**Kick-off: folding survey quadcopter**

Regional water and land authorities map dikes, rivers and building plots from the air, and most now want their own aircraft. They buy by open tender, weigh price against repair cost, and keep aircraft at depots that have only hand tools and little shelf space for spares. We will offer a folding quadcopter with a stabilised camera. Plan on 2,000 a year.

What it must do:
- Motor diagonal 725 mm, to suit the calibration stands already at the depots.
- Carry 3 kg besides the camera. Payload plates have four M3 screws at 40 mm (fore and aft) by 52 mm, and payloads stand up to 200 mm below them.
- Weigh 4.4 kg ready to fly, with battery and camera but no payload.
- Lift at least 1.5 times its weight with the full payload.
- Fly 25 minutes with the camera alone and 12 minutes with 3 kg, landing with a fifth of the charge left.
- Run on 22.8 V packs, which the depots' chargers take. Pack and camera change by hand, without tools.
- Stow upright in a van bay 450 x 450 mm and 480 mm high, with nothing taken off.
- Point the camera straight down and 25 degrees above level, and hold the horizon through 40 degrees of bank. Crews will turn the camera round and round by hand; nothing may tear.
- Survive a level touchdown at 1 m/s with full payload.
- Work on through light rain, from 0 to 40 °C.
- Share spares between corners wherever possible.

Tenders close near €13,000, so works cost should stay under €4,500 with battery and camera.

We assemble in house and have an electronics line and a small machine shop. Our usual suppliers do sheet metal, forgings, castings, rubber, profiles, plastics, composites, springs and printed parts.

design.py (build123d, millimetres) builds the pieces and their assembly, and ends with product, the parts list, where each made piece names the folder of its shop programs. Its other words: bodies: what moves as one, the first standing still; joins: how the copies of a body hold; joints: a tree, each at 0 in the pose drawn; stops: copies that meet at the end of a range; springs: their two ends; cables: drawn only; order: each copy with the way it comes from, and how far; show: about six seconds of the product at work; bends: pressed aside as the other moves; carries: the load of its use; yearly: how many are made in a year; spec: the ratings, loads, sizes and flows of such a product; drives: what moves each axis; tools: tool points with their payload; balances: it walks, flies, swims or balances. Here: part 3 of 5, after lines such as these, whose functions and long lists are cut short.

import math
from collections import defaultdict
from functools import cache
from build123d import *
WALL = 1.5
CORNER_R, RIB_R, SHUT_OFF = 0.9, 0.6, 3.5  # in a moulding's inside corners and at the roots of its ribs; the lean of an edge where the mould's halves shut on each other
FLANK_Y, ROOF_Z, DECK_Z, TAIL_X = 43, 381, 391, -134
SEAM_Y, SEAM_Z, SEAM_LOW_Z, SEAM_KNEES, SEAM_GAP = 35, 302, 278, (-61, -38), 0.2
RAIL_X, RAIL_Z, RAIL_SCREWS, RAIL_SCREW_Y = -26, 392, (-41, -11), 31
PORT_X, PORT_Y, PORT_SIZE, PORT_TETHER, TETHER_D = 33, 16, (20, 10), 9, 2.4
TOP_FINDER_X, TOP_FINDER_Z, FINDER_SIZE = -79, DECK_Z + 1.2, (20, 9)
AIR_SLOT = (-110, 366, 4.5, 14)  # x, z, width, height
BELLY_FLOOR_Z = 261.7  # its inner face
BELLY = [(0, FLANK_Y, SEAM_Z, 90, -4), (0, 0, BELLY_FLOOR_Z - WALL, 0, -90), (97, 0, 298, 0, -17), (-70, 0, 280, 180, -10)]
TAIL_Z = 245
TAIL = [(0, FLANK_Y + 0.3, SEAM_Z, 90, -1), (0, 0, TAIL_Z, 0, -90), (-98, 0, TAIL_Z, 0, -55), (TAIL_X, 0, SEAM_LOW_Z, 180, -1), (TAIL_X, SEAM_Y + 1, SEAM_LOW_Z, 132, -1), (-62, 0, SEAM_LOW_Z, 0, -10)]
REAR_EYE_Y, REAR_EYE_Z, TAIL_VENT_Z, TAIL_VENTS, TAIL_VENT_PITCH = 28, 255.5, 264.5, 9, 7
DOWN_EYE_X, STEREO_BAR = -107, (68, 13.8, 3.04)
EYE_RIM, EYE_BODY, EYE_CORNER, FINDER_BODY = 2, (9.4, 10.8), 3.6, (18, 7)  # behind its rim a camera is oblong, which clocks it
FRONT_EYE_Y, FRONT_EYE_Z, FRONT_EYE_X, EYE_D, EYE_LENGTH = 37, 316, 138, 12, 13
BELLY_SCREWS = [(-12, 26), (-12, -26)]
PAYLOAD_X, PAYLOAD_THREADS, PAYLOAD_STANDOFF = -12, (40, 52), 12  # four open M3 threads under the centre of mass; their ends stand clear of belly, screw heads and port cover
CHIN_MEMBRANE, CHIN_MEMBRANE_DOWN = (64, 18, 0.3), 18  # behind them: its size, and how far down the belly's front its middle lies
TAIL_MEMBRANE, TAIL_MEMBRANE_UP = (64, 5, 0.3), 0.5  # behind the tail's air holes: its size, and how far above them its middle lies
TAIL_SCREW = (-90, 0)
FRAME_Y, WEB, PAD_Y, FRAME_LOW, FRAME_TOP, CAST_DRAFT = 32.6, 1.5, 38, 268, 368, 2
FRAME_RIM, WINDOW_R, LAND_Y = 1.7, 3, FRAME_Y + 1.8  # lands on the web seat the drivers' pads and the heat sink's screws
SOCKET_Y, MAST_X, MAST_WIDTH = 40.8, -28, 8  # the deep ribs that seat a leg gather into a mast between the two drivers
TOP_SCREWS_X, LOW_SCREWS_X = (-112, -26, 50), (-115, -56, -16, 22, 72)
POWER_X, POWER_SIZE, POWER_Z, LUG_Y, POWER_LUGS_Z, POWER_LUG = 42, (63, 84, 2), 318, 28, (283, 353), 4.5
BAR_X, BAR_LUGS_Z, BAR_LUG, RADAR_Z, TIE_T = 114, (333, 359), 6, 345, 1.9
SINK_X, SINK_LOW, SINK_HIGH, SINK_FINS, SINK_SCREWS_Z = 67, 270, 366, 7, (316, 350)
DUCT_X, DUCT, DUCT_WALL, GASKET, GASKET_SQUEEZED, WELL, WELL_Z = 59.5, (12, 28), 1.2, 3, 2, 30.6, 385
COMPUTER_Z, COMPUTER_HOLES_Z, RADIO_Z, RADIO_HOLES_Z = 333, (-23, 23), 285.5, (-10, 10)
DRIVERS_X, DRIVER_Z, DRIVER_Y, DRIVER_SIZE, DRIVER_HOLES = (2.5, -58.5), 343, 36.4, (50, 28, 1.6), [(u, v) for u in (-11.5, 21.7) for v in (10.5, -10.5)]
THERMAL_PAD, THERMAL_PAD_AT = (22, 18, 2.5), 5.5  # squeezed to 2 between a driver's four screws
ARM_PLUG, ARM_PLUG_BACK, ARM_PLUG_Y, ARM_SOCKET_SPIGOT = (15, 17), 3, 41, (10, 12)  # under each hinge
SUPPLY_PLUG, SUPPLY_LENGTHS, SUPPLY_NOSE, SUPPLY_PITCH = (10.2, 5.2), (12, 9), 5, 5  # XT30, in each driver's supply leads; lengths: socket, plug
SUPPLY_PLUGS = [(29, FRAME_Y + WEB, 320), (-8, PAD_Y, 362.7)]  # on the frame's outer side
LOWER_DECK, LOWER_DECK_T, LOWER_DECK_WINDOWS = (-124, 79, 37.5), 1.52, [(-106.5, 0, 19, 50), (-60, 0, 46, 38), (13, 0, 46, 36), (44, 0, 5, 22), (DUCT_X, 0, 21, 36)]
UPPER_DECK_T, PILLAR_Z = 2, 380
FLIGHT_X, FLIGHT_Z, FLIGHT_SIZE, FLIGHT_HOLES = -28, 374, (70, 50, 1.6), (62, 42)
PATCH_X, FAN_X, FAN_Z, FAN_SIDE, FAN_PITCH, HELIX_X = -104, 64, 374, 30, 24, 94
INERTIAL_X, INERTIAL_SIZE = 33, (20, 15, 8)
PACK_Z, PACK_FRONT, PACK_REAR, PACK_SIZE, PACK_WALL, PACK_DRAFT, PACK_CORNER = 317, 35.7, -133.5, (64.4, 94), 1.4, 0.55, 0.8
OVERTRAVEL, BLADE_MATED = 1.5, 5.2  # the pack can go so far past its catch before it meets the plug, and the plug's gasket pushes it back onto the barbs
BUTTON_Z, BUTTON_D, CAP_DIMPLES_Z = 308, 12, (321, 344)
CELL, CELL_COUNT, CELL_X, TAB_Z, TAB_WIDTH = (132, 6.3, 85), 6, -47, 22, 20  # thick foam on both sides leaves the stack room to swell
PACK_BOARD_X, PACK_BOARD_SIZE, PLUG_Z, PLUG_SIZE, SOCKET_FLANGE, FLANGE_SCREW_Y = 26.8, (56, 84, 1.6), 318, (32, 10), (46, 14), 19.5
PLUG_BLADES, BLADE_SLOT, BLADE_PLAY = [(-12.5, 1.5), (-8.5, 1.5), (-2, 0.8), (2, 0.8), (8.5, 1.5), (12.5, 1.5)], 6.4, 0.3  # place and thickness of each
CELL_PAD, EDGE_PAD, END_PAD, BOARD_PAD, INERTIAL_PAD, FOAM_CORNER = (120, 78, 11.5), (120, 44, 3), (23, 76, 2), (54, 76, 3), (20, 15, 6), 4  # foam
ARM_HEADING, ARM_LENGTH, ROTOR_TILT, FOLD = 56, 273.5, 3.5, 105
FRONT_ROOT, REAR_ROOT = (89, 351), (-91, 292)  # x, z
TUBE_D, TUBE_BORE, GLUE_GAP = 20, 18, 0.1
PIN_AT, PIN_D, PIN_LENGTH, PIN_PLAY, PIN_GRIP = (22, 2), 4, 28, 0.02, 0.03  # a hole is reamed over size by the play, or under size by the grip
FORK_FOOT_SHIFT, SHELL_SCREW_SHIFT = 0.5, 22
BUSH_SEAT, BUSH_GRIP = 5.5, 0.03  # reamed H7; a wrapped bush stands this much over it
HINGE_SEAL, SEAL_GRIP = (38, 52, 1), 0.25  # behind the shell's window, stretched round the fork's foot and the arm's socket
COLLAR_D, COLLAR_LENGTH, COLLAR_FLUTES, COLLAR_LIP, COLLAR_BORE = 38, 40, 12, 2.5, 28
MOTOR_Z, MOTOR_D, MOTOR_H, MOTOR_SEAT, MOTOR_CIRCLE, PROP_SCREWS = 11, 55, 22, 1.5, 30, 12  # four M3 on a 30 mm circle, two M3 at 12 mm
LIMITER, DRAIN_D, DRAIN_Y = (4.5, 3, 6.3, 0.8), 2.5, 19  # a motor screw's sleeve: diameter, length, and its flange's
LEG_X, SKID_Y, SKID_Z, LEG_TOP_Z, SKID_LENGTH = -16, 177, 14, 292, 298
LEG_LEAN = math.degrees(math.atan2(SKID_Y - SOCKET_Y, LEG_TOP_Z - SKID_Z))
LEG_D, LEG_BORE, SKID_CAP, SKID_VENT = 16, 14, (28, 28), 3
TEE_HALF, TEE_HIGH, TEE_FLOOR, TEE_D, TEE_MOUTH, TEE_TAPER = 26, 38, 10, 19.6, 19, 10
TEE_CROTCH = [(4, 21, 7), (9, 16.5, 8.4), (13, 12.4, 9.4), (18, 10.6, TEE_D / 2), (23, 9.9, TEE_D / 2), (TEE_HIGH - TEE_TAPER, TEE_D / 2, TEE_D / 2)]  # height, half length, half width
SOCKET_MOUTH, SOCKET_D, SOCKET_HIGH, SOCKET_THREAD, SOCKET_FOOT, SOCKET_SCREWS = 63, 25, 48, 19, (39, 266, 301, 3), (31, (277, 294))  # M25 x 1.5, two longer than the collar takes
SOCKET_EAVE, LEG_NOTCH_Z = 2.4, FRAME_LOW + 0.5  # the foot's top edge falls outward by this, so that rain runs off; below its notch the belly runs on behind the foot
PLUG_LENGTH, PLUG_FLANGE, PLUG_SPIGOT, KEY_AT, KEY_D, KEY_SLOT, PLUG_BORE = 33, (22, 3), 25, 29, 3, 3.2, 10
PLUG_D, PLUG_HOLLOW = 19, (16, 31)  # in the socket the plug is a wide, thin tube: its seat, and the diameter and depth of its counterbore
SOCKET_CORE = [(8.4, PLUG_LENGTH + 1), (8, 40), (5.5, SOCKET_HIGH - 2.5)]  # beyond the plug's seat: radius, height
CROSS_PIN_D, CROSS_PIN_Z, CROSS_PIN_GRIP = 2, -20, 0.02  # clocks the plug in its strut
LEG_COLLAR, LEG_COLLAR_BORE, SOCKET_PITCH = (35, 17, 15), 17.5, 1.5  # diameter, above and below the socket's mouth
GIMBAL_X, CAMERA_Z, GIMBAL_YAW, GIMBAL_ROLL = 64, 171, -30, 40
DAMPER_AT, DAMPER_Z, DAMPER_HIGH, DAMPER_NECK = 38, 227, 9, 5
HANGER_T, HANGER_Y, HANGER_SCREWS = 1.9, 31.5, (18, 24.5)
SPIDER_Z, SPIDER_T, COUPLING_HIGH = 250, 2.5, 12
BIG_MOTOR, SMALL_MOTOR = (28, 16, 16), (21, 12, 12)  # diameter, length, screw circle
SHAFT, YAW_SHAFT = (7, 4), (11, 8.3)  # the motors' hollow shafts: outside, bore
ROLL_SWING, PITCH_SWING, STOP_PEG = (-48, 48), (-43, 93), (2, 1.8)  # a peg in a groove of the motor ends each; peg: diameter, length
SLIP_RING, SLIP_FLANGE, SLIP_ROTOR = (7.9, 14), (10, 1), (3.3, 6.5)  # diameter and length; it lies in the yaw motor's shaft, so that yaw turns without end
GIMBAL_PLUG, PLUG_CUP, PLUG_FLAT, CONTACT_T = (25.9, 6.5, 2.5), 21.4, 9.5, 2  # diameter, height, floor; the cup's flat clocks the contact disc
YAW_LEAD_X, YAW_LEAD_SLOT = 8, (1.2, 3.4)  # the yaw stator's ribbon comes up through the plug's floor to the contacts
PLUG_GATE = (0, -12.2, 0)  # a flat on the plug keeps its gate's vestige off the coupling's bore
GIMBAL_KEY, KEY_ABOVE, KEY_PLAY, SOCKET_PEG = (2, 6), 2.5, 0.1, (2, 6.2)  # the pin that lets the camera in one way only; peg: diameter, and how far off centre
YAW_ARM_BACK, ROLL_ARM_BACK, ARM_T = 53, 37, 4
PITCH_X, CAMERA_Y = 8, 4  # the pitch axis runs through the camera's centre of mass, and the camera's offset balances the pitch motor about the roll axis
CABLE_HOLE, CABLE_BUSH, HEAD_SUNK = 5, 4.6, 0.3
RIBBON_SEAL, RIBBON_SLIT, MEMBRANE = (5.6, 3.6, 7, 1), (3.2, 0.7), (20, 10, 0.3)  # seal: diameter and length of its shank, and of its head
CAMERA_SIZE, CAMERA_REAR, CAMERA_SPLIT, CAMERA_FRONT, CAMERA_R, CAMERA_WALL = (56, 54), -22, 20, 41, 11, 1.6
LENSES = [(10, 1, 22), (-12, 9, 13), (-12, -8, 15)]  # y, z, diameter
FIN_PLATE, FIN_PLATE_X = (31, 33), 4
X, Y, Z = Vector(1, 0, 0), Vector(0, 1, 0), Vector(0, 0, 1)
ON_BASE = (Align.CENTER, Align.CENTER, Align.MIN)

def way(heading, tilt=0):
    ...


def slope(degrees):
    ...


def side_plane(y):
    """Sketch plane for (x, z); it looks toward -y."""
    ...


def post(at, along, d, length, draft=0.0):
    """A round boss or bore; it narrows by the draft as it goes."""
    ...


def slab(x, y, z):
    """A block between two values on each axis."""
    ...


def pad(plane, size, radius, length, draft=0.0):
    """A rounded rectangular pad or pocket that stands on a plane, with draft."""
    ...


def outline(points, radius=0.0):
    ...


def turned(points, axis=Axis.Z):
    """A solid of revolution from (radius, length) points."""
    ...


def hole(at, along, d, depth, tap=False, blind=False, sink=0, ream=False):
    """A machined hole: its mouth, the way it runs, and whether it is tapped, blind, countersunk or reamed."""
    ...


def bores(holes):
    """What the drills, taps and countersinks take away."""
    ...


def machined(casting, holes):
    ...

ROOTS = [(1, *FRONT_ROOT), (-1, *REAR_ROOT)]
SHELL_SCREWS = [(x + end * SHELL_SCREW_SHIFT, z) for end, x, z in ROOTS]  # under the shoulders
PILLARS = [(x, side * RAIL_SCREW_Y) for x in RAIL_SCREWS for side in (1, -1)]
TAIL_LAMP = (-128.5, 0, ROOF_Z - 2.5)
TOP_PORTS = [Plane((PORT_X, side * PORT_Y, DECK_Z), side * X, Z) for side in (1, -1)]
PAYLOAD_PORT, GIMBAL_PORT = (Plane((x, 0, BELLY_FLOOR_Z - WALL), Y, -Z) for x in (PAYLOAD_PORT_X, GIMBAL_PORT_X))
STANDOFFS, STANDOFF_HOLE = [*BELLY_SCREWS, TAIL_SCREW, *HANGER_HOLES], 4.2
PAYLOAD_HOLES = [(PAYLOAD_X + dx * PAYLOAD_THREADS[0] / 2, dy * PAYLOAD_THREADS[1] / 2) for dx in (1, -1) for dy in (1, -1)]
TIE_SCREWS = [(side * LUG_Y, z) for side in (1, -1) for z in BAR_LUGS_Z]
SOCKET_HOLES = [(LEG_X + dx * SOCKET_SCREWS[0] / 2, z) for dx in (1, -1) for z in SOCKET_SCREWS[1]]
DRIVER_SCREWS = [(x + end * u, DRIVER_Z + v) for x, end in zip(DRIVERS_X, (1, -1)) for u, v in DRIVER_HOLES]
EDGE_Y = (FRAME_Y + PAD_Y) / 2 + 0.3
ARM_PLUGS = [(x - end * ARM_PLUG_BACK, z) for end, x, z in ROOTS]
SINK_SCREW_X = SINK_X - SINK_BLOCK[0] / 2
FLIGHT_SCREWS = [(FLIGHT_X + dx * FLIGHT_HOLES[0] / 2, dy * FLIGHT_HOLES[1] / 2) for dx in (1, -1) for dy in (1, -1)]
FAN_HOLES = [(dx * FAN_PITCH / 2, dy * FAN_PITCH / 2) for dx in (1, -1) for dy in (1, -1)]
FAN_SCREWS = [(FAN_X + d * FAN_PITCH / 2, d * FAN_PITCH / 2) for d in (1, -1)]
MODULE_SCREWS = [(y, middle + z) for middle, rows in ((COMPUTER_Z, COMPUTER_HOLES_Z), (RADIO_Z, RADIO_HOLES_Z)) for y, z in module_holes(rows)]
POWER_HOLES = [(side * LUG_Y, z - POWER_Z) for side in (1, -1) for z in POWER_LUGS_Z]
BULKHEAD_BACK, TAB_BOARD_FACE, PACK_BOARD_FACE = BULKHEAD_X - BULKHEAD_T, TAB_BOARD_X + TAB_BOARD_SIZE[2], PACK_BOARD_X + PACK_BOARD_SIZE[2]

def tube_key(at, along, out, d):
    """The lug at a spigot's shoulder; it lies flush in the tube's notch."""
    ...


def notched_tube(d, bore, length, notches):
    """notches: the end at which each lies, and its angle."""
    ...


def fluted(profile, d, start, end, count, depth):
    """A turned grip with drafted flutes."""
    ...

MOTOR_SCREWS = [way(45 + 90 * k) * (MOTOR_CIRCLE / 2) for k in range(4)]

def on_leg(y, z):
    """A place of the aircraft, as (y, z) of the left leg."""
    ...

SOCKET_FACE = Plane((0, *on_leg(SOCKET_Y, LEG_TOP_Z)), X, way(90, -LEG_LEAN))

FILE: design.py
def socket_bore(stock=0.0):
    r = PLUG_D / 2 - stock
    mouth = [(r, -2)] if stock else [(r + 0.5, -2), (r + 0.5, 0), (r, 0.5)]
    return turned([(0, -2), *mouth, (r - stock, PLUG_LENGTH + 1), *SOCKET_CORE, (0, SOCKET_CORE[-1][1])])


@cache
def socket_casting(stock=0.0):
    width, low, high, thick = SOCKET_FOOT
    r = SOCKET_D / 2
    with BuildPart() as socket:
        end = [(r + stock, -stock), (r + stock, SOCKET_THREAD + 3), (r, SOCKET_THREAD + 3.5)] if stock else [(r - 1.2, 0), (r, 1.2)]
        add(turned([(0, -2 * stock), *end, (r, SOCKET_HIGH - 0.6), (0, SOCKET_HIGH)]))
        (y0, z0), (y1, z1) = on_leg(SOCKET_Y, low), on_leg(SOCKET_Y, high)
        rise = thick / math.cos(math.radians(LEG_LEAN))
        eave_y, eave_z = y1 + rise - SOCKET_EAVE * slope(LEG_LEAN), z1 - SOCKET_EAVE
        narrow, wide = width / 2, width / 2 + (high - low) * slope(SHUT_OFF) + 0.2  # its flanks follow the belly's notch
        with BuildPart(mode=Mode.PRIVATE) as foot:
            extrude(Plane.YZ * outline([(y0, z0), (y1, z1), (y1 + rise / 2, z1 - 0.1), (eave_y, eave_z), (y0 + rise, z0 + 0.2)]), width, both=True)
            extrude(side_plane(y0 - 1) * outline([(-narrow, z0 - 1), (narrow, z0 - 1), (wide, z1 + 1), (-wide, z1 + 1)]), 22, dir=Y, taper=0.8, mode=Mode.INTERSECT)
        add(foot.part)
        for x in (-9.5, 0, 9.5):  # webs
            reach = math.sqrt(r * r - (abs(x) + 1.2) ** 2) - 0.3
            with BuildPart(mode=Mode.PRIVATE) as web:
                extrude(Plane.YZ.offset(x) * outline([(-8, SOCKET_HIGH - 3), (reach, SOCKET_HIGH - 3), (reach, SOCKET_HIGH + 1), (eave_y - 0.3, eave_z - 0.2), (y1, eave_z - 0.2)]), 2, both=True)
                add(pad(Plane((x, -10, SOCKET_HIGH + 10), X, Y), (2.9, 60), 0.6, 24, 1), mode=Mode.INTERSECT)
            add(web.part)
        with BuildPart(mode=Mode.PRIVATE) as saddle:  # fills the corner between foot and barrel
            add(pad(Plane((0, 0, (z0 + SOCKET_HIGH) / 2 - 1), X, -Y), (SOCKET_D + 0.2, SOCKET_HIGH - z0 + 2.2), 0.4, 14, -1))
            split(bisect_by=Plane((0, 0, z0 - 0.6), z_dir=way(90, 88)))
        add(saddle.part)
        split(bisect_by=SOCKET_FACE)
        add(socket_bore(stock), mode=Mode.SUBTRACT)
    return socket.part


def socket_holes():
    seats = [Vector(x - LEG_X, *on_leg(SOCKET_Y + SOCKET_FOOT[3], z)) for x, z in SOCKET_HOLES]
    return [hole(at, -SOCKET_FACE.z_dir, 3.4, 4) for at in seats] + [hole((SOCKET_D / 2, 0, KEY_AT), -X, KEY_D - PIN_GRIP, SOCKET_D + 1, ream=True)]


@cache
def make_leg_socket():
    return machined(socket_casting(), socket_holes())


def leg_plug_profile():
    (flange, thick), r, spigot = PLUG_FLANGE, PLUG_D / 2 - 0.03, LEG_BORE / 2 - GLUE_GAP / 2
    low, hollow, floor = -thick - PLUG_SPIGOT, PLUG_HOLLOW[0] / 2, PLUG_LENGTH - PLUG_HOLLOW[1]
    return [(hollow, PLUG_LENGTH), (r - 0.6, PLUG_LENGTH), (r, PLUG_LENGTH - 1), (r, 0), (flange / 2, 0), (flange / 2, -thick), (spigot, -thick), (spigot, low + 0.5), (spigot - 0.5, low), (PLUG_BORE / 2, low), (PLUG_BORE / 2, floor), (hollow, floor)]


def leg_plug_holes():
    return [hole((LEG_BORE / 2, 0, CROSS_PIN_Z), -X, CROSS_PIN_D - CROSS_PIN_GRIP, LEG_BORE + 1, ream=True)]


def make_strut_tube():
    with BuildPart() as tube:
        add(notched_tube(LEG_D, LEG_BORE, STRUT_LENGTH, [(0, 0)]))
        add(post((-LEG_D, 0, STRUT_LENGTH + PLUG_FLANGE[1] + CROSS_PIN_Z), X, CROSS_PIN_D, 2 * LEG_D), mode=Mode.SUBTRACT)
    return tube.part


def make_leg_plug():
    with BuildPart() as plug:
        add(turned(leg_plug_profile()))
        add(slab((-PLUG_D, PLUG_D), (-KEY_SLOT / 2, KEY_SLOT / 2), (KEY_AT - 2, PLUG_LENGTH + 1)), mode=Mode.SUBTRACT)  # takes the key pin
        add(bores(leg_plug_holes()), mode=Mode.SUBTRACT)
    return plug.part


@cache
def make_leg_collar(bore=SOCKET_D):
    """Origin at its mouth; z runs down the leg."""
    d, above, below = LEG_COLLAR
    r, seat, end = d / 2, above + PLUG_FLANGE[1], above + below
    inside = [(12.4, end), (12.2, seat + 3.5), (LEG_D / 2 + 0.4, seat + 3.5), (LEG_D / 2 + 0.3, seat), (PLUG_FLANGE[0] / 2 + 0.3, seat), (PLUG_FLANGE[0] / 2 + 0.35, LEG_COLLAR_BORE), (bore / 2 - (bore < SOCKET_D) * 0.2, LEG_COLLAR_BORE), (bore / 2, 0)]
    return fluted([*inside, (r - 1, 0), (r, 1.5), (r - 0.7, end - 4), (r - 2.6, end)], d, -1, end + 1, COLLAR_FLUTES, 1.7)


def tee_bores():
    """They widen toward their mouths, where the tubes lead in."""
    d = LEG_D + GLUE_GAP
    return [post((0, 0, 0), end * X, d, TEE_HALF + 1, -0.55) for end in (1, -1)] + [post(Z * TEE_FLOOR, Z, d, TEE_HIGH - TEE_FLOOR + 1, -0.55)]


@cache
def tee_body():
    with BuildPart() as tee:
        half = [(TEE_D / 2, TEE_HALF - TEE_TAPER), (TEE_MOUTH / 2, TEE_HALF), (0, TEE_HALF)]
        add(turned(half + [(r, -x) for r, x in half[::-1]], Axis.X))
        for z, long, wide in TEE_CROTCH:
            with BuildSketch(Plane.XY.offset(z)):
                Ellipse(long, wide)
        loft()
        with Locations(Z * (TEE_HIGH - TEE_TAPER)):
            Cone(TEE_D / 2, TEE_MOUTH / 2, TEE_TAPER, align=ON_BASE)
    return tee.part


def make_leg_tee():
    with BuildPart() as tee:
        add(tee_body())
        add(tee_bores(), mode=Mode.SUBTRACT)
        add(tube_key(Z * TEE_FLOOR, Z, X, LEG_D + 1))
    return tee.part


SKID_CAP_END, SKID_CAP_R, SKID_CAP_GRIP = 5, 3, 1  # closed-cell EVA, stretched over the tube


def make_skid_cap():
    d, length = SKID_CAP
    with BuildPart() as cap:
        Cylinder(d / 2, length, align=ON_BASE)
        fillet(cap.edges().filter_by(GeomType.CIRCLE), SKID_CAP_R)
        add([post((0, 0, 0), Z, LEG_D - SKID_CAP_GRIP, length - SKID_CAP_END), post((0, 0, 0), Z, SKID_VENT, length)], mode=Mode.SUBTRACT)
    return cap.part


# ---------------------------------------------------------------- gimbal
HANGER_TOP = BELLY_FLOOR_Z - WALL
HANGER_R = HANGER_T


def hanger_eyes():
    """The bar that carries two dampers; y from the aircraft's centre plane."""
    with BuildSketch() as bar:
        add(outline([(-DAMPER_AT, DAMPER_AT - 0.5), (DAMPER_AT, DAMPER_AT - 0.5), (DAMPER_AT, DAMPER_AT + 3), (0, DAMPER_AT + 7.5), (-DAMPER_AT, DAMPER_AT + 3)]))
        with Locations((DAMPER_AT, DAMPER_AT), (-DAMPER_AT, DAMPER_AT)):
            Circle(5.5)
            Circle(DAMPER_NECK / 2, mode=Mode.SUBTRACT)
    return bar.sketch


def hanger_foot():
    with BuildSketch() as foot:
        with Locations((0, HANGER_SCREWS[1])):
            RectangleRounded(HANGER_SCREWS[0] + 9, 9, 3)
            with GridLocations(HANGER_SCREWS[0], 0, 2, 1):
                Circle(1.7, mode=Mode.SUBTRACT)
    return foot.sketch


HANGER_WIDTH = 12


def make_gimbal_hanger():
    t, r, top, low = HANGER_T, HANGER_R, HANGER_TOP, DAMPER_Z - HANGER_T
    with BuildPart() as hanger:
        with BuildSketch(Plane.YZ) as strut:
            add(outline([(HANGER_SCREWS[1], top), (HANGER_Y + t, top), (HANGER_Y + t, low + t), (DAMPER_AT + 1, low + t), (DAMPER_AT + 1, low), (HANGER_Y, low), (HANGER_Y, top - t), (HANGER_SCREWS[1], top - t)]))
            for y, z, radius in ((HANGER_Y + t, top, r + t), (HANGER_Y, low, r + t), (HANGER_Y, top - t, r), (HANGER_Y + t, low + t, r)):
                fillet(strut.vertices().sort_by_distance((y, z, 0))[0], radius)
        extrude(amount=HANGER_WIDTH / 2, both=True)
        extrude(Plane.XY.offset(top - t) * hanger_foot(), t)
        extrude(Plane.XY.offset(low) * hanger_eyes(), t)
    return hanger.part


SPIDER_TIP_Z, SPIDER_REACH = DAMPER_Z + DAMPER_HIGH, DAMPER_AT * math.sqrt(2)
SPIDER_UNDERSIDE = [(0, SPIDER_Z), (21, SPIDER_Z), (SPIDER_REACH - 7, SPIDER_TIP_Z), (SPIDER_REACH + 8, SPIDER_TIP_Z)]


def ring_of(circle, turn=45):
    return [way(turn + 90 * k) * (circle / 2) for k in range(4)]


COUPLING_SCREWS = ring_of(20, 0)


@cache
def make_gimbal_spider():
    with BuildPart() as spider:
        with BuildSketch(Plane.XY.offset(SPIDER_TIP_Z - 1)):
            Circle(18)
            for turn in (45, -45):
                Rectangle(2 * SPIDER_REACH, 5, rotation=turn)
            with PolarLocations(SPIDER_REACH, 4, 45):
                Circle(6)
                Circle(DAMPER_NECK / 2, mode=Mode.SUBTRACT)
            Circle(CABLE_HOLE / 2, mode=Mode.SUBTRACT)
            with Locations(*COUPLING_SCREWS):
                Circle(1.45, mode=Mode.SUBTRACT)
        extrude(amount=30)
        add(turned(SPIDER_UNDERSIDE + [(r + bool(0 < r < SPIDER_REACH), z + SPIDER_T) for r, z in SPIDER_UNDERSIDE[::-1]]), mode=Mode.INTERSECT)
    return spider.part


COUPLING_D, COUPLING_GRIP, COUPLING_ROOF = 34, 9, 5


def coupling_profile():
    """Origin under the spider; the yaw motor plugs in from below."""
    r, low, seat = COUPLING_D / 2, -COUPLING_HIGH - COUPLING_GRIP, BIG_MOTOR[0] / 2 + 0.05
    return [(4, 0), (r - 0.5, 0), (r, -0.5), (r, low + 0.5), (r - 0.5, low), (seat + 0.4, low), (seat, low + 0.4), (seat, -COUPLING_HIGH), (seat - 1, -COUPLING_HIGH), (seat - 1, -COUPLING_ROOF), (4, -COUPLING_ROOF)]


def coupling_holes():
    holes = [hole(at, -Z, 2.5, COUPLING_ROOF + 0.5, tap=True) for at in COUPLING_SCREWS]
    holes += [hole(way(45) * SOCKET_PEG[1], -Z, SOCKET_PEG[0] + KEY_PLAY, COUPLING_ROOF + 0.5), hole((0, COUPLING_D / 2, KEY_ABOVE - COUPLING_HIGH), -Y, GIMBAL_KEY[0] - CROSS_PIN_GRIP, 5, ream=True)]
    return holes + [hole((end * COUPLING_D / 2, 0, -COUPLING_HIGH - 5), X * -end, 2.4, 4) for end in (1, -1)]


def make_gimbal_coupling():
    return machined(turned(coupling_profile()), coupling_holes())


def contact_outline(play=0.0):
    with BuildSketch() as disc:
        Circle(PLUG_CUP / 2 - play)
        with Locations((0, play - PLUG_FLAT)):
            Rectangle(PLUG_CUP, PLUG_CUP, align=(Align.CENTER, Align.MAX), mode=Mode.SUBTRACT)
    return disc.sketch


def make_gimbal_plug():
    """Origin on the yaw stator. Unless its slot finds the coupling's key, its rim stops on the key while the contacts are still 5 apart."""
    (d, high, floor), half, low = GIMBAL_PLUG, (GIMBAL_KEY[0] + KEY_PLAY) / 2, KEY_ABOVE - GIMBAL_KEY[0] / 2 - 0.3
    slot = [(half, low), (half, high - 1.5), (half + 1.2, high + 0.1)]
    with BuildPart() as plug:
        add(turned([(SLIP_RING[0] / 2 + 0.05, 0), (d / 2, 0), (d / 2 - 0.07, high - 0.5), (d / 2 - 0.6, high), (SLIP_RING[0] / 2 + 0.05, high)]))
        extrude(Plane.XY.offset(floor) * contact_outline(), high, taper=-1, mode=Mode.SUBTRACT)
        add(post(Z * floor, -Z, SLIP_FLANGE[0] + 0.1, SLIP_FLANGE[1]), mode=Mode.SUBTRACT)
        add(pad(Plane((YAW_LEAD_X, 0, 0)), YAW_LEAD_SLOT, 0.4, floor, -1), mode=Mode.SUBTRACT)
        split(bisect_by=Plane(PLUG_GATE, z_dir=way(-90, 0.6)), keep=Keep.BOTTOM)
        extrude(side_plane(PLUG_CUP / 2 - 0.5) * outline(slot + [(-x, z) for x, z in slot[::-1]]), 5, dir=Y, mode=Mode.SUBTRACT)
        add(bores([hole(at + Z * floor, -Z, 2.4, floor, sink=4.5 + 2 * HEAD_SUNK) for at in ring_of(BIG_MOTOR[2])]), mode=Mode.SUBTRACT)
    return plug.part


def gimbal_arm_cup(back, motor):
    return post(X * -back, X, motor[0] + 1, motor[1] - 4, -2)


def ribbon_notch(back, motor):
    return pad(Plane((-back + ARM_T + 1.2, 0, motor[0] / 2 + 2), Y, X), (5, 5), 0.8, motor[1] - ARM_T - 5, -2)


def gimbal_arm_casting(back, rise, seat, motor, width):
    """An L: its seat looks up at z = rise, on the z axis, and its cup takes a motor on the x axis, with the floor at x = -back."""
    d, length, _ = motor
    cup_r, t = d / 2 + 3, ARM_T
    with BuildPart() as arm:
        x, bend = -back + 1, min(20, rise - cup_r + 2)
        with BuildSketch(Plane.XZ, mode=Mode.PRIVATE) as band:
            add(outline([(-4, rise - 0.2), (x - 2, rise - 0.2), (x - 2, cup_r - 3), (x + t, cup_r - 3), (x + t, rise - t), (-4, rise - t)]))
            fillet(band.vertices().sort_by_distance((x - 2, rise, 0))[0], bend)
            fillet(band.vertices().sort_by_distance((x + t, rise - t, 0))[0], bend - 4)
        extrude(band.sketch, width / 2, both=True, taper=2.5)
        add(turned([(0, rise - t - 0.3), (seat / 2 - 1, rise - t + 0.05), (seat / 2, rise - t + 1), (seat / 2, rise), (0, rise)]))
        add(turned([(0, -back - 3.1), (cup_r - 1.5, -back - 2.6), (cup_r, -back - 1), (cup_r, -back + length - 5.3), (cup_r - 1, -back + length - 5), (0, -back + length - 5)], Axis.X))
        add(gimbal_arm_cup(back, motor), mode=Mode.SUBTRACT)
        add(ribbon_notch(back, motor), mode=Mode.SUBTRACT)
    return arm.part


def gimbal_arm_holes(back, rise, motor):
    holes = [hole(at + Z * (rise - ARM_T - 0.1), Z, 2.4, ARM_T + 1, sink=4.5 + 2 * HEAD_SUNK) for at in ring_of(BIG_MOTOR[2])]
    holes += [hole((-back - 2.8, at.X, at.Y), X, 2.4, 4, sink=4.5) for at in ring_of(motor[2])]
    return holes + [hole(Z * (rise - ARM_T - 0.3), Z, CABLE_HOLE, ARM_T + 1)]  # the ribbon's way


YAW_RISE = SPIDER_Z - COUPLING_HIGH - BIG_MOTOR[1] - CAMERA_Z
PITCH_BACK = CAMERA_SIZE[0] / 2 + 1 + SMALL_MOTOR[1]
YAW_ARM = (YAW_ARM_BACK, YAW_RISE, BIG_MOTOR[0], BIG_MOTOR, 20)
ROLL_ARM = (PITCH_BACK - CAMERA_Y, ROLL_ARM_BACK + PITCH_X, BIG_MOTOR[0], SMALL_MOTOR, 16)


@cache
def make_yaw_arm():
    return machined(gimbal_arm_casting(*YAW_ARM), gimbal_arm_holes(YAW_ARM_BACK, YAW_RISE, BIG_MOTOR))


@cache
def make_roll_arm():
    return machined(gimbal_arm_casting(*ROLL_ARM), gimbal_arm_holes(*ROLL_ARM[:2], SMALL_MOTOR))


def camera_body(rows, inset):
    """rows: x, and how far the section lies inside the widest one."""
    with BuildPart() as part:
        for x, less in rows:
            with BuildSketch(Plane.YZ.offset(x)):
                RectangleRounded(*(v - 2 * (less + inset) for v in CAMERA_SIZE), CAMERA_R - inset - less / 2)
        loft(ruled=True)
    return part.part


def camera_rear_body(inset):
    x = CAMERA_REAR + inset
    return camera_body([(CAMERA_SPLIT, 0), (x + 9, 0.7), (x + 5, 1.6), (x + 1.7, 4), (x, 7.5)], inset)


def camera_front_body(inset):
    x = CAMERA_FRONT - inset
    return camera_body([(CAMERA_SPLIT, 0), (CAMERA_SPLIT + 5, 0.3), (x - 1.2, 3), (x, 4.4)], inset)


CAMERA_SEAT_Y = -CAMERA_SIZE[0] / 2 - 1
FIN_PLATE_PLANE = Plane((FIN_PLATE_X, 0, CAMERA_SIZE[1] / 2 - 0.7 * (CAMERA_SPLIT - FIN_PLATE_X) / (CAMERA_SPLIT - CAMERA_REAR - 9)), way(0, math.degrees(math.atan(0.7 / (CAMERA_SPLIT - CAMERA_REAR - 9)))), way(180, 90 - math.degrees(math.atan(0.7 / (CAMERA_SPLIT - CAMERA_REAR - 9)))))
SENSOR_SCREWS, ACCESS_D = [(dy * 13, dz * 12) for dy in (1, -1) for dz in (1, -1)], 18
FIN_SCREWS = [(dx * 11.5, dy * 13) for dx in (1, -1) for dy in (1, -1)]


@cache
def camera_rear_casting():
    with BuildPart() as shell:
        add(camera_rear_body(0))
        add(post((PITCH_X, CAMERA_SEAT_Y + 2, 0), -Y, SMALL_MOTOR[0] + 1, 2, 10))  # the pitch motor's seat
        add(camera_rear_body(CAMERA_WALL), mode=Mode.SUBTRACT)
        with BuildPart(mode=Mode.PRIVATE) as ribs:  # give the fin plate's screws their thread
            for y in {y for _, y in FIN_SCREWS}:
                add(pad(Plane((CAMERA_REAR + 2, y, CAMERA_SIZE[1] / 2 - 1.5), Y, X), (5.6, 4.2), 1, CAMERA_SPLIT - CAMERA_REAR - 3, 0.6))
            add(camera_rear_body(CAMERA_WALL / 3), mode=Mode.INTERSECT)
        add(ribs.part)
    return shell.part


def camera_rear_holes():
    holes = [hole((PITCH_X + at.X, CAMERA_SEAT_Y, at.Y), Y, 2.4, 4) for at in ring_of(SMALL_MOTOR[2])] + [hole((PITCH_X, CAMERA_SEAT_Y, 0), Y, CABLE_HOLE, 4)]
    holes.append(hole((PITCH_X, CAMERA_SIZE[0] / 2, 0), -Y, ACCESS_D, 3))  # the driver's way to them
    holes += [hole(FIN_PLATE_PLANE.from_local_coords(at), -FIN_PLATE_PLANE.z_dir, 2, 3.6, tap=True) for at in FIN_SCREWS]
    return holes + [hole((CAMERA_REAR, y, z), X, 2.4, 2.5) for y, z in SENSOR_SCREWS]


@cache
def make_camera_rear():
    return machined(camera_rear_casting(), camera_rear_holes())


def lens_openings():
    """They widen inward, for draft."""
    return [post((CAMERA_FRONT, y, z), -X, d + 0.1, CAMERA_WALL + 1, -3) for y, z, d in LENSES]


@cache
def make_camera_front():
    with BuildPart() as shell:
        add(camera_front_body(0))
        add(camera_front_body(CAMERA_WALL), mode=Mode.SUBTRACT)
        add(lens_openings(), mode=Mode.SUBTRACT)
    return shell.part


def fin_plate_section():
    half, points = FIN_PLATE[1] / 2, []
    for k in range(7):
        y = (3 - k) * 3
        points += [(y + 0.7, 1), (y + 0.7, 2.2), (y - 0.7, 2.2), (y - 0.7, 1)]
    return [(-half, 0), (half, 0), (half, 1), *points, (-half, 1)]


def fin_plate_holes():
    return [hole((x, y, 1), -Z, 2.4, 2) for x, y in FIN_SCREWS]


def make_camera_fins():
    with BuildPart() as plate:
        extrude(Plane.YZ * outline(fin_plate_section()), FIN_PLATE[0] / 2, both=True)
        add(bores(fin_plate_holes()), mode=Mode.SUBTRACT)
    return plate.part


# ---------------------------------------------------------------- bought parts
SCREW_HEADS = {"ISO7380": {2.5: (4.7, 1.4), 3: (5.7, 1.65)}, "ISO4762": {3: (5.5, 3)}, "ISO10642": {2: (4.48, 1.24), 3: (6.72, 1.86)}, "ISO7045": {2: (4, 1.6)}, "TAPPING": {2.2: (4.2, 1.8), 2.9: (5.5, 2.4)}}


@cache
def make_screw(kind, d, length):
    (head, high), r = SCREW_HEADS[kind][d], d / 2
    tip = [(0, -length), (0.1 * d, -length), (r, 0.8 * d - length)] if kind == "TAPPING" else [(0, -length), (0.38 * d, -length), (r, 0.12 * d - length)]
    crown = {"ISO4762": [(r, 0), (head / 2, 0), (head / 2, high - 0.3), (head / 2 - 0.3, high), (0, high)], "ISO10642": [(r, -high), (head / 2, 0), (0, 0)],
             "ISO7380": [(r, 0), (head / 2, 0), (head / 2, 0.15 * high), (0.4 * head, 0.65 * high), (0.24 * head, high), (0, high)]}
    top = crown.get(kind, [(r, 0), (head / 2, 0), (head / 2, 0.5 * high), (0.3 * head, high), (0, high)])
    with BuildPart() as screw:
        add(turned(tip + top))
        with BuildSketch(Plane.XY.offset(top[-1][1])):
            if kind in crown:
                RegularPolygon(d * (0.41 if kind == "ISO4762" else 0.33), 6, major_radius=False)
            else:
                Rectangle(d, 0.25 * d)
                Rectangle(0.25 * d, d)
        extrude(amount=-0.6 * high, mode=Mode.SUBTRACT)
    return screw.part


@cache
def make_ring(outside, bore, length):
    """Tubes, washers, inserts, standoffs and sealed bearings."""
    return turned([(bore / 2, 0), (outside / 2, 0), (outside / 2, length), (bore / 2, length)])


def make_insert():
    return turned([(1.5, 0), (2, 0), (2, -4), (1.5, -4)])


def make_dowel(d, length):
    return turned([(0, 0), (0.4 * d, 0), (d / 2, 0.1 * d), (d / 2, length - 0.1 * d), (0.4 * d, length), (0, length)])


def make_hinge_bush():
    r = (BUSH_SEAT + BUSH_GRIP) / 2
    return turned([(2.02, 0.75), (4.75, 0.75), (4.75, 0), (r, 0), (r, -2.75), (2.5, -3.25), (2.02, -3.25)])


def make_block(size, radius=1.0, holes=(), d=3.4):
    """A closed module that stands on z = 0."""
    with BuildPart() as block:
        add(pad(Plane.XY, size[:2], radius, size[2]))
        for at in holes:
            add(post((*at, 0), Z, d, size[2]), mode=Mode.SUBTRACT)
    return block.part


def make_eared(size, ears, holes):
    """A module on a base plate with screw holes."""
    with BuildPart() as module:
        add(make_block(ears, 2, holes))
        add(pad(Plane.XY, size[:2], 2, size[2]))
    return module.part


def make_motor_base():
    with BuildPart() as base:
        add(turned([(3.5, 0), (23, 0), (23, 2), (18.5, 5), (7, 5), (7, 18.5), (4.5, 18.5), (4.5, 14.5), (3.5, 14.5), (3.5, 7), (4.5, 7), (4.5, 3), (3.5, 3)]))
        with PolarLocations(20, 4):
            Cylinder(5, 12, mode=Mode.SUBTRACT)
        add([post(at, Z, 3, 5) for at in MOTOR_SCREWS], mode=Mode.SUBTRACT)
    return base.part


def make_motor_windings():
    with BuildPart() as stator:
        add(turned([(7, 8.5), (13, 8.5), (14, 6), (22, 6), (23, 8.5), (24, 8.5), (24, 16.5), (23, 16.5), (22, 19.5), (14, 19.5), (13, 16.5), (7, 16.5)]))
        with PolarLocations(19.5, 24):
            Box(11, 1, 42, mode=Mode.SUBTRACT)
    return stator.part

def make_motor_magnets():
    with BuildPart() as ring:
        add(turned([(24.4, 8), (26.2, 8), (26.2, 17), (24.4, 17)]))
        with PolarLocations(24.4, 28):
            Box(2.8, 0.9, 42, mode=Mode.SUBTRACT)
    return ring.part


def make_motor_bell():
    r, top = MOTOR_D / 2, MOTOR_H + MOTOR_SEAT
    with BuildPart() as bell:
        shaft = [(0, 1.8), (3, 1.8), (3, 2.9), (1.97, 2.9), (1.97, 18.7)]  # with its snap ring
        add(turned([*shaft, (10, 18.7), (10, 20.5), (26.2, 20.5), (26.2, 7.5), (r, 7.5), (r, MOTOR_H - 0.7), (r - 0.7, MOTOR_H), (10, MOTOR_H), (10, top), (1.97, top), (1.97, top + 3.5), (0, top + 3.5)]))
        with Locations((0, 0, 19.2)):
            with PolarLocations(r - 1, 8):
                Box(5, 15, 1.8, mode=Mode.SUBTRACT)
        add([post((end * PROP_SCREWS / 2, 0, top), -Z, 3, 5) for end in (1, -1)], mode=Mode.SUBTRACT)
    return bell.part


def make_gimbal_stator(d, length, circle, shaft=SHAFT, swing=None):
    """With a swing it has the groove of the end stop; without, the threads of the thumb screws."""
    with BuildPart() as stator:
        add(make_ring(d, shaft[0] + 0.1, length - 5.3))
        add([post(at, Z, 2, 4.5) for at in ring_of(circle)], mode=Mode.SUBTRACT)
        if swing:
            with BuildSketch(Plane.XY.offset(length - 5.3)):
                SlotArc(CenterArc((0, 0), d / 2 - STOP_PEG[0] - 0.3, swing[0] + 0.3, swing[1] - swing[0] - 0.6, mode=Mode.PRIVATE), STOP_PEG[0] + 0.15)
            extrude(amount=-STOP_PEG[1], mode=Mode.SUBTRACT)
        else:
            add([post((end * d / 2, 0, 5), X * -end, 2, 4) for end in (1, -1)], mode=Mode.SUBTRACT)
    return stator.part


def make_gimbal_rotor(d, length, circle, shaft=SHAFT, swing=None):
    outside, bore = (v / 2 for v in shaft)
    with BuildPart() as rotor:
        add(turned([(bore, 0.5), (outside, 0.5), (outside, length - 5), (d / 2, length - 5), (d / 2, length), (bore, length)]))
        add([post(at + Z * length, -Z, 2, 4) for at in ring_of(circle)], mode=Mode.SUBTRACT)
        if swing:
            add(post((d / 2 - STOP_PEG[0] - 0.3, 0, length - 5), -Z, *STOP_PEG))
    return rotor.part


def make_slip_ring():
    """Origin under its flange."""
    (d, length), (flange, thick), r = SLIP_RING, SLIP_FLANGE, SLIP_ROTOR[0] / 2 + 0.03
    return turned([(0, 3 - length), (r, 3 - length), (r, -length), (d / 2 - 0.3, -length), (d / 2, 0.3 - length), (d / 2, 0), (flange / 2, 0), (flange / 2, thick), (0, thick)])


def make_slip_rotor():
    d, length = SLIP_ROTOR
    top, end = 2.95 - SLIP_RING[1], -SLIP_RING[1] - length
    return turned([(0, end), (d / 2 - 0.3, end), (d / 2, end + 0.3), (d / 2, top), (0, top)])


def lens(d):
    """A barrel's front, as (radius, height) from its rim to the crown of its glass."""
    return [(d / 2, 0), (d / 2 - 1.2, 0), (d / 2 - 1.8, -1.2), (d / 4, -0.6), (0, -0.4)]


def make_vision_camera():
    with BuildPart() as camera:
        add(turned([(0, -EYE_RIM), (EYE_D / 2, -EYE_RIM), *lens(EYE_D)]))
        add(pad(Plane.XY.offset(-EYE_RIM), EYE_BODY, EYE_CORNER, EYE_RIM - EYE_LENGTH))
    return camera.part


def make_range_finder():
    with BuildPart() as finder:
        add(pad(Plane.XY, FINDER_SIZE, 4.4, -WALL))
        add(pad(Plane.XY.offset(-WALL), FINDER_BODY, 3.4, WALL - 10))
        with GridLocations(9.5, 0, 2, 1):
            Cone(2.6, 3.4, 1, align=(Align.CENTER, Align.CENTER, Align.MAX), mode=Mode.SUBTRACT)
    return finder.part


def make_camera_core():
    with BuildPart() as core:
        add(pad(Plane.YZ.offset(CAMERA_REAR + CAMERA_WALL), (34, 32), 3, 7))
        add(pad(Plane.YZ.offset(CAMERA_REAR + CAMERA_WALL + 7), (43, 38), 6, 44))
        for y, z, d in LENSES:
            add(Plane((CAMERA_FRONT, y, z), z_dir=X) * turned([(0, -12), (d / 2, -12), *lens(d)]))
        add([post((CAMERA_REAR + CAMERA_WALL, y, z), X, 2, 5) for y, z in SENSOR_SCREWS], mode=Mode.SUBTRACT)
    return core.part


def make_link_aerial():
    return turned([(0, 0), (3.95, 0), (3.95, 6), (2, 8), (2, 66), (0, 67)])


def make_access_plug():
    return turned([(0, -1.6), (ACCESS_D / 2, -1.6), (ACCESS_D / 2, 0), (ACCESS_D / 2 + 1.5, 0), (ACCESS_D / 2 + 1, 1), (0, 1.3)])


def make_damper():
    r, high, low, top = DAMPER_NECK / 2, DAMPER_HIGH, -HANGER_T, DAMPER_HIGH + SPIDER_T
    return turned([(1.2, low - 1.5), (r, low - 1.5), (r + 0.7, low), (r, low), (r, 0), (3.6, 0), (5, 0.3 * high), (5, 0.7 * high), (3.6, high), (r, high), (r, top), (r + 0.7, top), (r, top + 1.5), (1.2, top + 1.5)])


def make_ribbon_seal():
    """Origin under its head. Squeezed in its hole, it shuts on the ribbon."""
    d, length, head, thick = RIBBON_SEAL
    with BuildPart() as seal:
        add(turned([(0, -length), (d / 2 - 0.6, -length), (d / 2, 0.6 - length), (d / 2, 0), (head / 2, 0), (head / 2, thick), (0, thick)]))
        add(pad(Plane.XY.offset(thick), RIBBON_SLIT, 0.3, -thick - length), mode=Mode.SUBTRACT)
    return seal.part


def make_cell():
    """Its tabs have a slack bend in the board pad; drawn straight."""
    length, thick, high = CELL
    with BuildPart() as cell:
        add(pad(Plane.YZ.offset(-length / 2), (thick, high), 2, length))
        for z in (TAB_Z, -TAB_Z):
            add(slab((length / 2, TAB_BOARD_FACE + 1 - CELL_X), (-0.4, 0.4), (z - TAB_WIDTH / 2, z + TAB_WIDTH / 2)))
    return cell.part


def make_battery_plug():
    """The blades stand in the aircraft's bay, where they are dead."""
    high = POWER_X - PACK_FRONT - OVERTRAVEL
    with BuildPart() as plug:
        add(pad(Plane.XY, PLUG_SIZE, 1, -high))
        add([slab((u - t / 2, u + t / 2), (-3, 3), (-high, -high - OVERTRAVEL - BLADE_MATED)) for u, t in PLUG_BLADES])
    return plug.part


SOCKET_TALL = PACK_FRONT - PACK_BOARD_FACE


def make_battery_socket():
    """The pack's live contacts lie sunk in it; its flange is bedded in sealant, and screwed to the case."""
    with BuildPart() as socket:
        add(pad(Plane.XY, SOCKET_FLANGE, 1, SOCKET_TALL - PACK_WALL))
        add(pad(Plane.XY, PLUG_SIZE, 1, SOCKET_TALL))
        add([slab((u - t / 2, u + t / 2), (-3.2, 3.2), (SOCKET_TALL - BLADE_MATED - OVERTRAVEL - 0.1, SOCKET_TALL)) for u, t in PLUG_BLADES], mode=Mode.SUBTRACT)
        add([post((side * FLANGE_SCREW_Y, 0, 0.5), Z, 2, SOCKET_TALL) for side in (1, -1)], mode=Mode.SUBTRACT)
    return socket.part


def keyed_nose(size, low, high):
    """The part of a plug that enters its socket; one corner is cut off."""
    a, b = size[0] / 2, size[1] / 2
    with BuildPart() as nose:
        extrude(Plane.XY.offset(low) * outline([(-a, -b), (a, -b), (a, b - 2), (a - 2, b), (-a, b)]), high - low)
    return nose.part


ARM_NOSE, PLUG_GRIP = (12, 14), 0.04


def make_arm_socket():
    """Origin on its mouth. It stands on the frame's web, and the fork's foot traps its ears."""
    web = FRAME_Y + WEB - ARM_PLUG_Y
    with BuildPart() as socket:
        add(pad(Plane.XY, ARM_PLUG, 1, web))
        add(pad(Plane.XY.offset(web), (8, ARM_PLUG[1] + 6), 1, PAD_Y - FRAME_Y - WEB - 0.05))
        add(pad(Plane.XY.offset(web), ARM_SOCKET_SPIGOT, 3, 0.2 - WEB))
        add(keyed_nose(ARM_NOSE, -4.2, 0), mode=Mode.SUBTRACT)
    return socket.part


def make_arm_plug():
    with BuildPart() as plug:
        add(pad(Plane.XY, [v - 1 for v in ARM_PLUG], 2, 4.5))
        add(keyed_nose([v + PLUG_GRIP for v in ARM_NOSE], -4, 0))
    return plug.part


def make_supply_socket():
    """Origin on its mouth."""
    with BuildPart() as socket:
        add(pad(Plane.XY, SUPPLY_PLUG, 0.8, -SUPPLY_LENGTHS[0]))
        add(keyed_nose([v - 1.6 for v in SUPPLY_PLUG], -SUPPLY_NOSE - 0.2, 0), mode=Mode.SUBTRACT)
    return socket.part


def make_plug(size, length, wall, nose):
    """A keyed plug on a lead; origin on its shoulder."""
    with BuildPart() as plug:
        add(pad(Plane.XY, size, 0.8, length))
        add(keyed_nose([v - 2 * wall + PLUG_GRIP for v in size], -nose, 0))
    return plug.part


PORT_NOSE, PORT_DEPTH = (12, 5), 7
LEAD_PLUG, LEAD_LENGTH, LEAD_NOSE = (7, 3.2), 4, 2.5  # in the side of each port's socket
LEAD_PLUG_FRAME = Plane((6, -PORT_SIZE[1] / 2 - 1.3, -WALL - 3), X, -Y).location


def make_port_socket():
    """Origin on the outer face of the wall that it stands behind."""
    with BuildPart() as socket:
        add(pad(Plane.XY.offset(-WALL), [v + 2.6 for v in PORT_SIZE], 3, -PORT_DEPTH))
        add(pad(Plane.XY, [v + 0.4 for v in PORT_SIZE], 3, -3.2), mode=Mode.SUBTRACT)
        add(keyed_nose(PORT_NOSE, -7.4, 0), mode=Mode.SUBTRACT)
        add(LEAD_PLUG_FRAME * keyed_nose([v - 1 for v in LEAD_PLUG], -LEAD_NOSE - 0.2, 0), mode=Mode.SUBTRACT)
    return socket.part


def make_port_plug():
    with BuildPart() as plug:
        add(pad(Plane.XY.offset(-3.2), [v - 0.2 for v in PORT_SIZE], 3, 9))
        add(keyed_nose([v + PLUG_GRIP for v in PORT_NOSE], -7.2, 0))
    return plug.part


def make_gimbal_socket():
    """A spigot centres it in the coupling's roof, and a peg clocks it."""
    high = COUPLING_HIGH - COUPLING_ROOF - GIMBAL_PLUG[2] - CONTACT_T
    with BuildPart() as socket:
        add(turned([(0, -high), (8, -high), (8, 0), (3.95, 0), (3.95, 3), (0, 3)]))
        add(post(way(45) * SOCKET_PEG[1], Z, SOCKET_PEG[0], 2))
    return socket.part


def make_gimbal_contacts():
    with BuildPart() as disc:
        extrude(contact_outline(KEY_PLAY), CONTACT_T)
    return disc.part


def make_thumb_screw():
    return turned([(0, -6), (0.75, -6), (1, -5.75), (1, 0), (4.2, 0), (4.5, 0.3), (4.5, 1.7), (4.2, 2), (0, 2)])


def make_limiter():
    d, length, flange, thick = LIMITER
    return turned([(1.6, -thick), (flange / 2, -thick), (flange / 2, 0), (d / 2, 0), (d / 2, length), (1.6, length)])


def make_power_button():
    r = BUTTON_D / 2
    return turned([(0, -14), (r, -14), (r, 0), (r + 1, 0), (r + 0.5, 0.8), (r - 1.5, 0.8), (r - 1.5, 0.2), (r - 2, 0.2), (r - 2, 0.7), (0, 0.7)])


def make_fan_frame():
    with BuildPart() as frame:
        add(make_block((FAN_SIDE, FAN_SIDE, 10), 2.5, FAN_HOLES, 3.2))
        Cylinder(13.8, 10, align=ON_BASE, mode=Mode.SUBTRACT)
        Cylinder(8, 1.8, align=ON_BASE)
        with PolarLocations(11, 3, 30):
            Box(7, 2.4, 1.8, align=ON_BASE)
    return frame.part


def make_fan_rotor():
    with BuildPart() as rotor:
        add(post((0, 0, 1.85), Z, 16, 7.6))
        for k in range(7):
            with Locations(Rot(0, 0, 360 / 7 * k) * Pos(10, 0, 5.8) * Rot(40, 0, 0)):
                Box(6, 7, 0.7)
    return rotor.part


# ---------------------------------------------------------------- where each copy sits, what it moves with, what joins it, and when it goes in
places, bodies, joins, joints, stops, springs, drives = defaultdict(list), defaultdict(list, frame=[]), [], [], [], [], []
order, bends = [], []
# Every machine screw has a locking patch on its thread
SCREWS = {"Screw M3x6": ("ISO7380", 3, 6), "Screw M3x8": ("ISO7380", 3, 8), "Screw M2.5x5": ("ISO7380", 2.5, 5), "Screw M2.5x6": ("ISO7380", 2.5, 6), "Cap screw M3x8": ("ISO4762", 3, 8), "Cap screw M3x16": ("ISO4762", 3, 16),
          "Countersunk screw M3x8": ("ISO10642", 3, 8), "Countersunk screw M2x6": ("ISO10642", 2, 6), "Pan screw M2x4": ("ISO7045", 2, 4), "Pan screw M2x6": ("ISO7045", 2, 6),
          "Tapping screw 2.2x6": ("TAPPING", 2.2, 6), "Tapping screw 2.2x6.5": ("TAPPING", 2.2, 6.5), "Tapping screw 2.9x16": ("TAPPING", 2.9, 16)}


def on(at, along, x=None):
    return Plane(at, x, along).location if x is not None else Plane(at, z_dir=along).location


def point(frame, at=(0, 0, 0)):
    return [round(v, 3) for v in (frame * Pos(Vector(at))).position]


def heading_in(frame, along):
    return [round(v, 5) for v in (frame * Pos(Vector(along))).position - frame.position]


class Bench:
    """The steps that build one group, in that group's own frame."""

    def __init__(self, body="frame", frame=Location(), steps=None):
        self.body, self.frame, self.steps = body, frame, [] if steps is None else steps

    def copy(self, piece, at=Location(), body=None):
        places[piece].append(self.frame * at)
        bodies[body or self.body].append(name := f"{piece}-{len(places[piece])}")
        return name

    def step(self, names, come=None, travel=30):
        self.steps.append({"put": names} | ({"from": heading_in(self.frame, come), "travel": travel} if come is not None else {}))

    def fit(self, piece, at=Location(), come=None, travel=30, body=None, **joined):
        self.step([name := self.copy(piece, at, body)], come, travel)
        joins.extend([name, other, how] for how, others in joined.items() for other in ([others] if isinstance(others, str) else others))
        return name

    def screw(self, piece, seats, outward, body=None):
        self.step([self.copy(piece, on(at, outward), body) for at in seats], outward, SCREWS[piece][2] + 3)

    def take(self, name, group, come, travel):
        self.steps.append({"group": name, "steps": group.steps})
        self.step(["@" + name], come, travel)

    def joint(self, name, kind, parent, moves, at, axis, **more):
        joints.append({"name": name, "type": kind, "on": parent, "moves": moves, "at": point(self.frame, at), "axis": heading_in(self.frame, axis), **more})


def supply_frames(side):
    """Where the supply connectors of the front and the rear driver part; z points forward."""
    return [on((x, side * (y + SUPPLY_PLUG[1] / 2), z), X, Z) for x, y, z in SUPPLY_PLUGS]


def fit_port(bench, port, wall, inward):
    """Its leads have slack, and are plugged in while the wall is held off the airframe."""
    socket = bench.fit("Port socket", port.location, inward, 10, glue=wall)
    bench.fit("Lead plug", port.location * LEAD_PLUG_FRAME, -port.y_dir, LEAD_NOSE + 0.5, press=socket)


def build_fuselage(shop):
    deck = shop.fit("Lower deck", Pos(0, 0, FRAME_LOW - LOWER_DECK_T))
    for x, y in STANDOFFS:
        shop.fit("Standoff", on((x, y, FRAME_LOW), -Z), Z, 10, press=deck)  # self-clinching: the sheet flows into its groove
    for x, y in PAYLOAD_HOLES:
        shop.fit("Payload standoff", on((x, y, FRAME_LOW), -Z), Z, PAYLOAD_STANDOFF + 4, press=deck)  # clinched from above, so that the payload pulls on its flush head
    inlets = []
    for side, name in ((1, "left"), (-1, "right")):
        wall = Bench()
        frame = wall.fit(f"Side frame {name}")
        for x, end in zip(DRIVERS_X, (1, -1)):
            seat = on((x, side * DRIVER_Y, DRIVER_Z), side * Y, end * X)
            wall.fit("Thermal pad", seat * Pos(THERMAL_PAD_AT, 0, LAND_Y - DRIVER_Y), side * Y, 10, glue=frame)
            wall.fit("Motor driver", seat, side * Y, 10)
        wall.screw("Screw M2.5x5", [(x, side * (DRIVER_Y + DRIVER_SIZE[2]), z) for x, z in DRIVER_SCREWS], side * Y)
        for (x, z), (end, root_x, _) in zip(ARM_PLUGS, ROOTS):  # their tails are soldered to the drivers here, on the bench
            socket = wall.fit("Arm socket", on((x, side * ARM_PLUG_Y, z), side * Y, end * X), side * Y, 10, glue=frame)
            wall.fit("Hinge seal", on((root_x + end * FORK_FOOT_SHIFT, side * (FLANK_Y - WALL - HINGE_SEAL[2]), z), side * Y, end * X), side * Y, 10, press=socket)
        inlets += [wall.fit("Supply socket", at, side * Y, 10, glue=frame) for at in supply_frames(side)]
        shop.take(f"{name} frame", wall, Z, 30)
    to_deck = lambda side: shop.screw("Screw M3x6", [(x, side * EDGE_Y, FRAME_LOW - LOWER_DECK_T) for x in LOW_SCREWS_X], -Z)
    to_deck(1)
    power, seat = Bench(), on((POWER_X, 0, POWER_Z), X, Y)
    board = power.fit("Power board", seat)
    power.fit("Battery plug", seat, -X, 10, solder=board)
    power.fit("Plug gasket", on((POWER_X, 0, PLUG_Z), -X, Y), -X, 15, glue=board)
    shop.take("power", power, X, 45)
    shop.screw("Screw M3x6", [(POWER_X + POWER_SIZE[2], y, POWER_Z + z) for y, z in POWER_HOLES], X)
    brain = Bench()
    sink = brain.fit("Heat sink", Pos(SINK_X, 0, SINK_LOW))
    for piece, z in (("Image computer", COMPUTER_Z), ("Radio module", RADIO_Z)):  # each on thermal paste
        brain.fit(piece, on((SINK_X, 0, z), X, Y), X, 15)
    brain.screw("Screw M3x6", [(SINK_X + 1.5, y, z) for y, z in MODULE_SCREWS], X)
    for z, out in ((SINK_HIGH, Z), (SINK_LOW, -Z)):
        brain.fit("Duct gasket", on((DUCT_X, 0, z), out, X), out, 8, glue=sink)
    shop.take("computer", brain, Z, 110)
    for side in (1, -1):
        shop.screw("Screw M3x6", [(SINK_SCREW_X, side * LAND_Y, z) for z in SINK_SCREWS_Z], side * Y)
    to_deck(-1)  # the right frame has stood loose until now, so that the sink slides in and draws it to size
    nose = Bench()
    tie = nose.fit("Nose tie", on((BAR_X - TIE_T, 0, 0), X, Y))
    bar = nose.fit("Vision bar", come=X, travel=15, glue=tie)
    nose.fit("Radar", on((BAR_X + 2, 0, RADAR_Z), X, Y), X, 10, glue=bar)
    for side in (1, -1):
        nose.fit("Vision camera", on((FRONT_EYE_X - 2, side * FRONT_EYE_Y, FRONT_EYE_Z), X, Y), X, 20, glue=bar)
    shop.take("nose", nose, X, 30)
    shop.screw("Screw M3x8", [(BAR_X, y, z) for y, z in TIE_SCREWS], X)
    upper, top = Bench(), FRAME_TOP + UPPER_DECK_T
    tray = upper.fit("Upper deck")
    for x, y in PILLARS:
        upper.fit("Insert", Pos(x, y, PILLAR_Z), Z, 8, press=tray)  # knurled and melted in
    upper.fit("Flight board", Pos(FLIGHT_X, 0, FLIGHT_Z), Z, 15)
    upper.screw("Tapping screw 2.2x6.5", [(x, y, FLIGHT_Z + FLIGHT_SIZE[2]) for x, y in FLIGHT_SCREWS], Z)
    upper.step([upper.copy(piece, Pos(FAN_X, 0, FAN_Z)) for piece in ("Fan frame", "Fan rotor")], Z, 15)
    upper.screw("Tapping screw 2.9x16", [(x, y, FAN_Z + 10) for x, y in FAN_SCREWS], Z)
    upper.fit("Fan gasket", Pos(FAN_X, 0, WELL_Z), Z, 8, glue=tray)
    for piece, x in (("Satellite patch aerial", PATCH_X), ("Satellite helix aerial", HELIX_X)):
        upper.fit(piece, Pos(x, 0, top), Z, 15, glue=tray)
    cushion = upper.fit("Inertial pad", Pos(INERTIAL_X, 0, top), Z, 10, glue=tray)  # tuned to about 25 Hz, under the rotors' 55 to 97
    upper.fit("Inertial module", Pos(INERTIAL_X, 0, top + INERTIAL_PAD[2]), Z, 10, glue=cushion)
    shop.take("upper deck", upper, Z, 30)
    shop.screw("Screw M3x6", [(x, side * EDGE_Y, top) for x in TOP_SCREWS_X for side in (1, -1)], Z)
    for at, inlet in zip(supply_frames(1) + supply_frames(-1), inlets):  # the power board's tails: their plugs pass the windows of frame and deck
        shop.fit("Supply plug", at, X, SUPPLY_NOSE + 1, press=inlet)
    floor = Bench()
    belly = floor.fit("Belly")
    lean = -TAIL[3][4]
    tail = lambda z: on((TAIL_X + (SEAM_LOW_Z - z) * slope(lean), 0, z), way(180, -lean), Y)
    floor.fit("Tail membrane", tail(TAIL_VENT_Z + TAIL_MEMBRANE_UP) * Pos(0, 0, -WALL - TAIL_MEMBRANE[2]), -way(180, -lean), 5, glue=belly)
    for face in (tail(REAR_EYE_Z), on((DOWN_EYE_X, 0, TAIL_Z), -Z, Y)):
        out = Plane(face).z_dir
        bar = floor.fit("Stereo bar", face * Pos(0, 0, -WALL - STEREO_BAR[2]), -out, 5, glue=belly)
        for side in (1, -1):
            floor.fit("Vision camera", face * Pos(side * REAR_EYE_Y, 0, EYE_RIM - WALL), out, 20, glue=bar)
        floor.fit("Range finder", face, out, 20, glue=bar)
    front = Plane(BELLY[2][:3], Y, -way(*BELLY[2][3:])).offset(WALL)
    floor.fit("Chin membrane", front.location * Pos(0, CHIN_MEMBRANE_DOWN), front.z_dir, 10, glue=belly)
    for port in (PAYLOAD_PORT, GIMBAL_PORT):
        fit_port(floor, port, belly, Z)
    floor.fit("Port cover", PAYLOAD_PORT.location, -Z, 8, press=belly)
    shop.take("belly", floor, -Z, 50)
    shop.screw("Screw M3x6", [(x, y, HANGER_TOP) for x, y in (*BELLY_SCREWS, TAIL_SCREW)], -Z)
    for side, name in ((1, "left"), (-1, "right")):
        side_wall = Bench()
        shell = side_wall.fit(f"Side shell {name}")
        side_wall.fit("Vent membrane", on((AIR_SLOT[0], side * (FLANK_Y - WALL), AIR_SLOT[1]), -side * Y, Z), -side * Y, 15, glue=shell)  # the slot passes air, and no water
        shop.take(f"{name} shell", side_wall, side * Y, 30)
        shop.screw("Screw M3x6", [(x, side * (PAD_Y + 1.6), z) for x, z in SHELL_SCREWS], side * Y)
    lid = Bench()
    cover = lid.fit("Top cover")
    lid.fit("Range finder", on((TOP_FINDER_X, 0, TOP_FINDER_Z), Z, Y), Z, 15, glue=cover)
    lid.fit("Tail lamp", on(Vector(TAIL_LAMP) - Z * 0.2, Z, Y), -Z, 20, glue=cover)
    for port in TOP_PORTS:
        fit_port(lid, port, cover, -Z)
        lid.fit("Port cover", port.location, Z, 8, press=cover)
    shop.take("top", lid, Z, 90)
    shop.screw("Cap screw M3x16", [(x, y, RAIL_Z) for x, y in PILLARS], Z)


def arm_frame(front, left):
    x, z = FRONT_ROOT if front > 0 else REAR_ROOT
    return Pos(x, left * FLANK_Y, z) * Rot(0, 0, left * (ARM_HEADING if front > 0 else 180 - ARM_HEADING))


def hinge_frame(front, left):
    return arm_frame(front, left) * Rot(0 if front * left > 0 else 180, 0, 0)


def pod_frame(front, left):
    return arm_frame(front, left) * Pos(ARM_LENGTH, 0, 0) * Rot(-ROTOR_TILT * front * left, 0, 0)
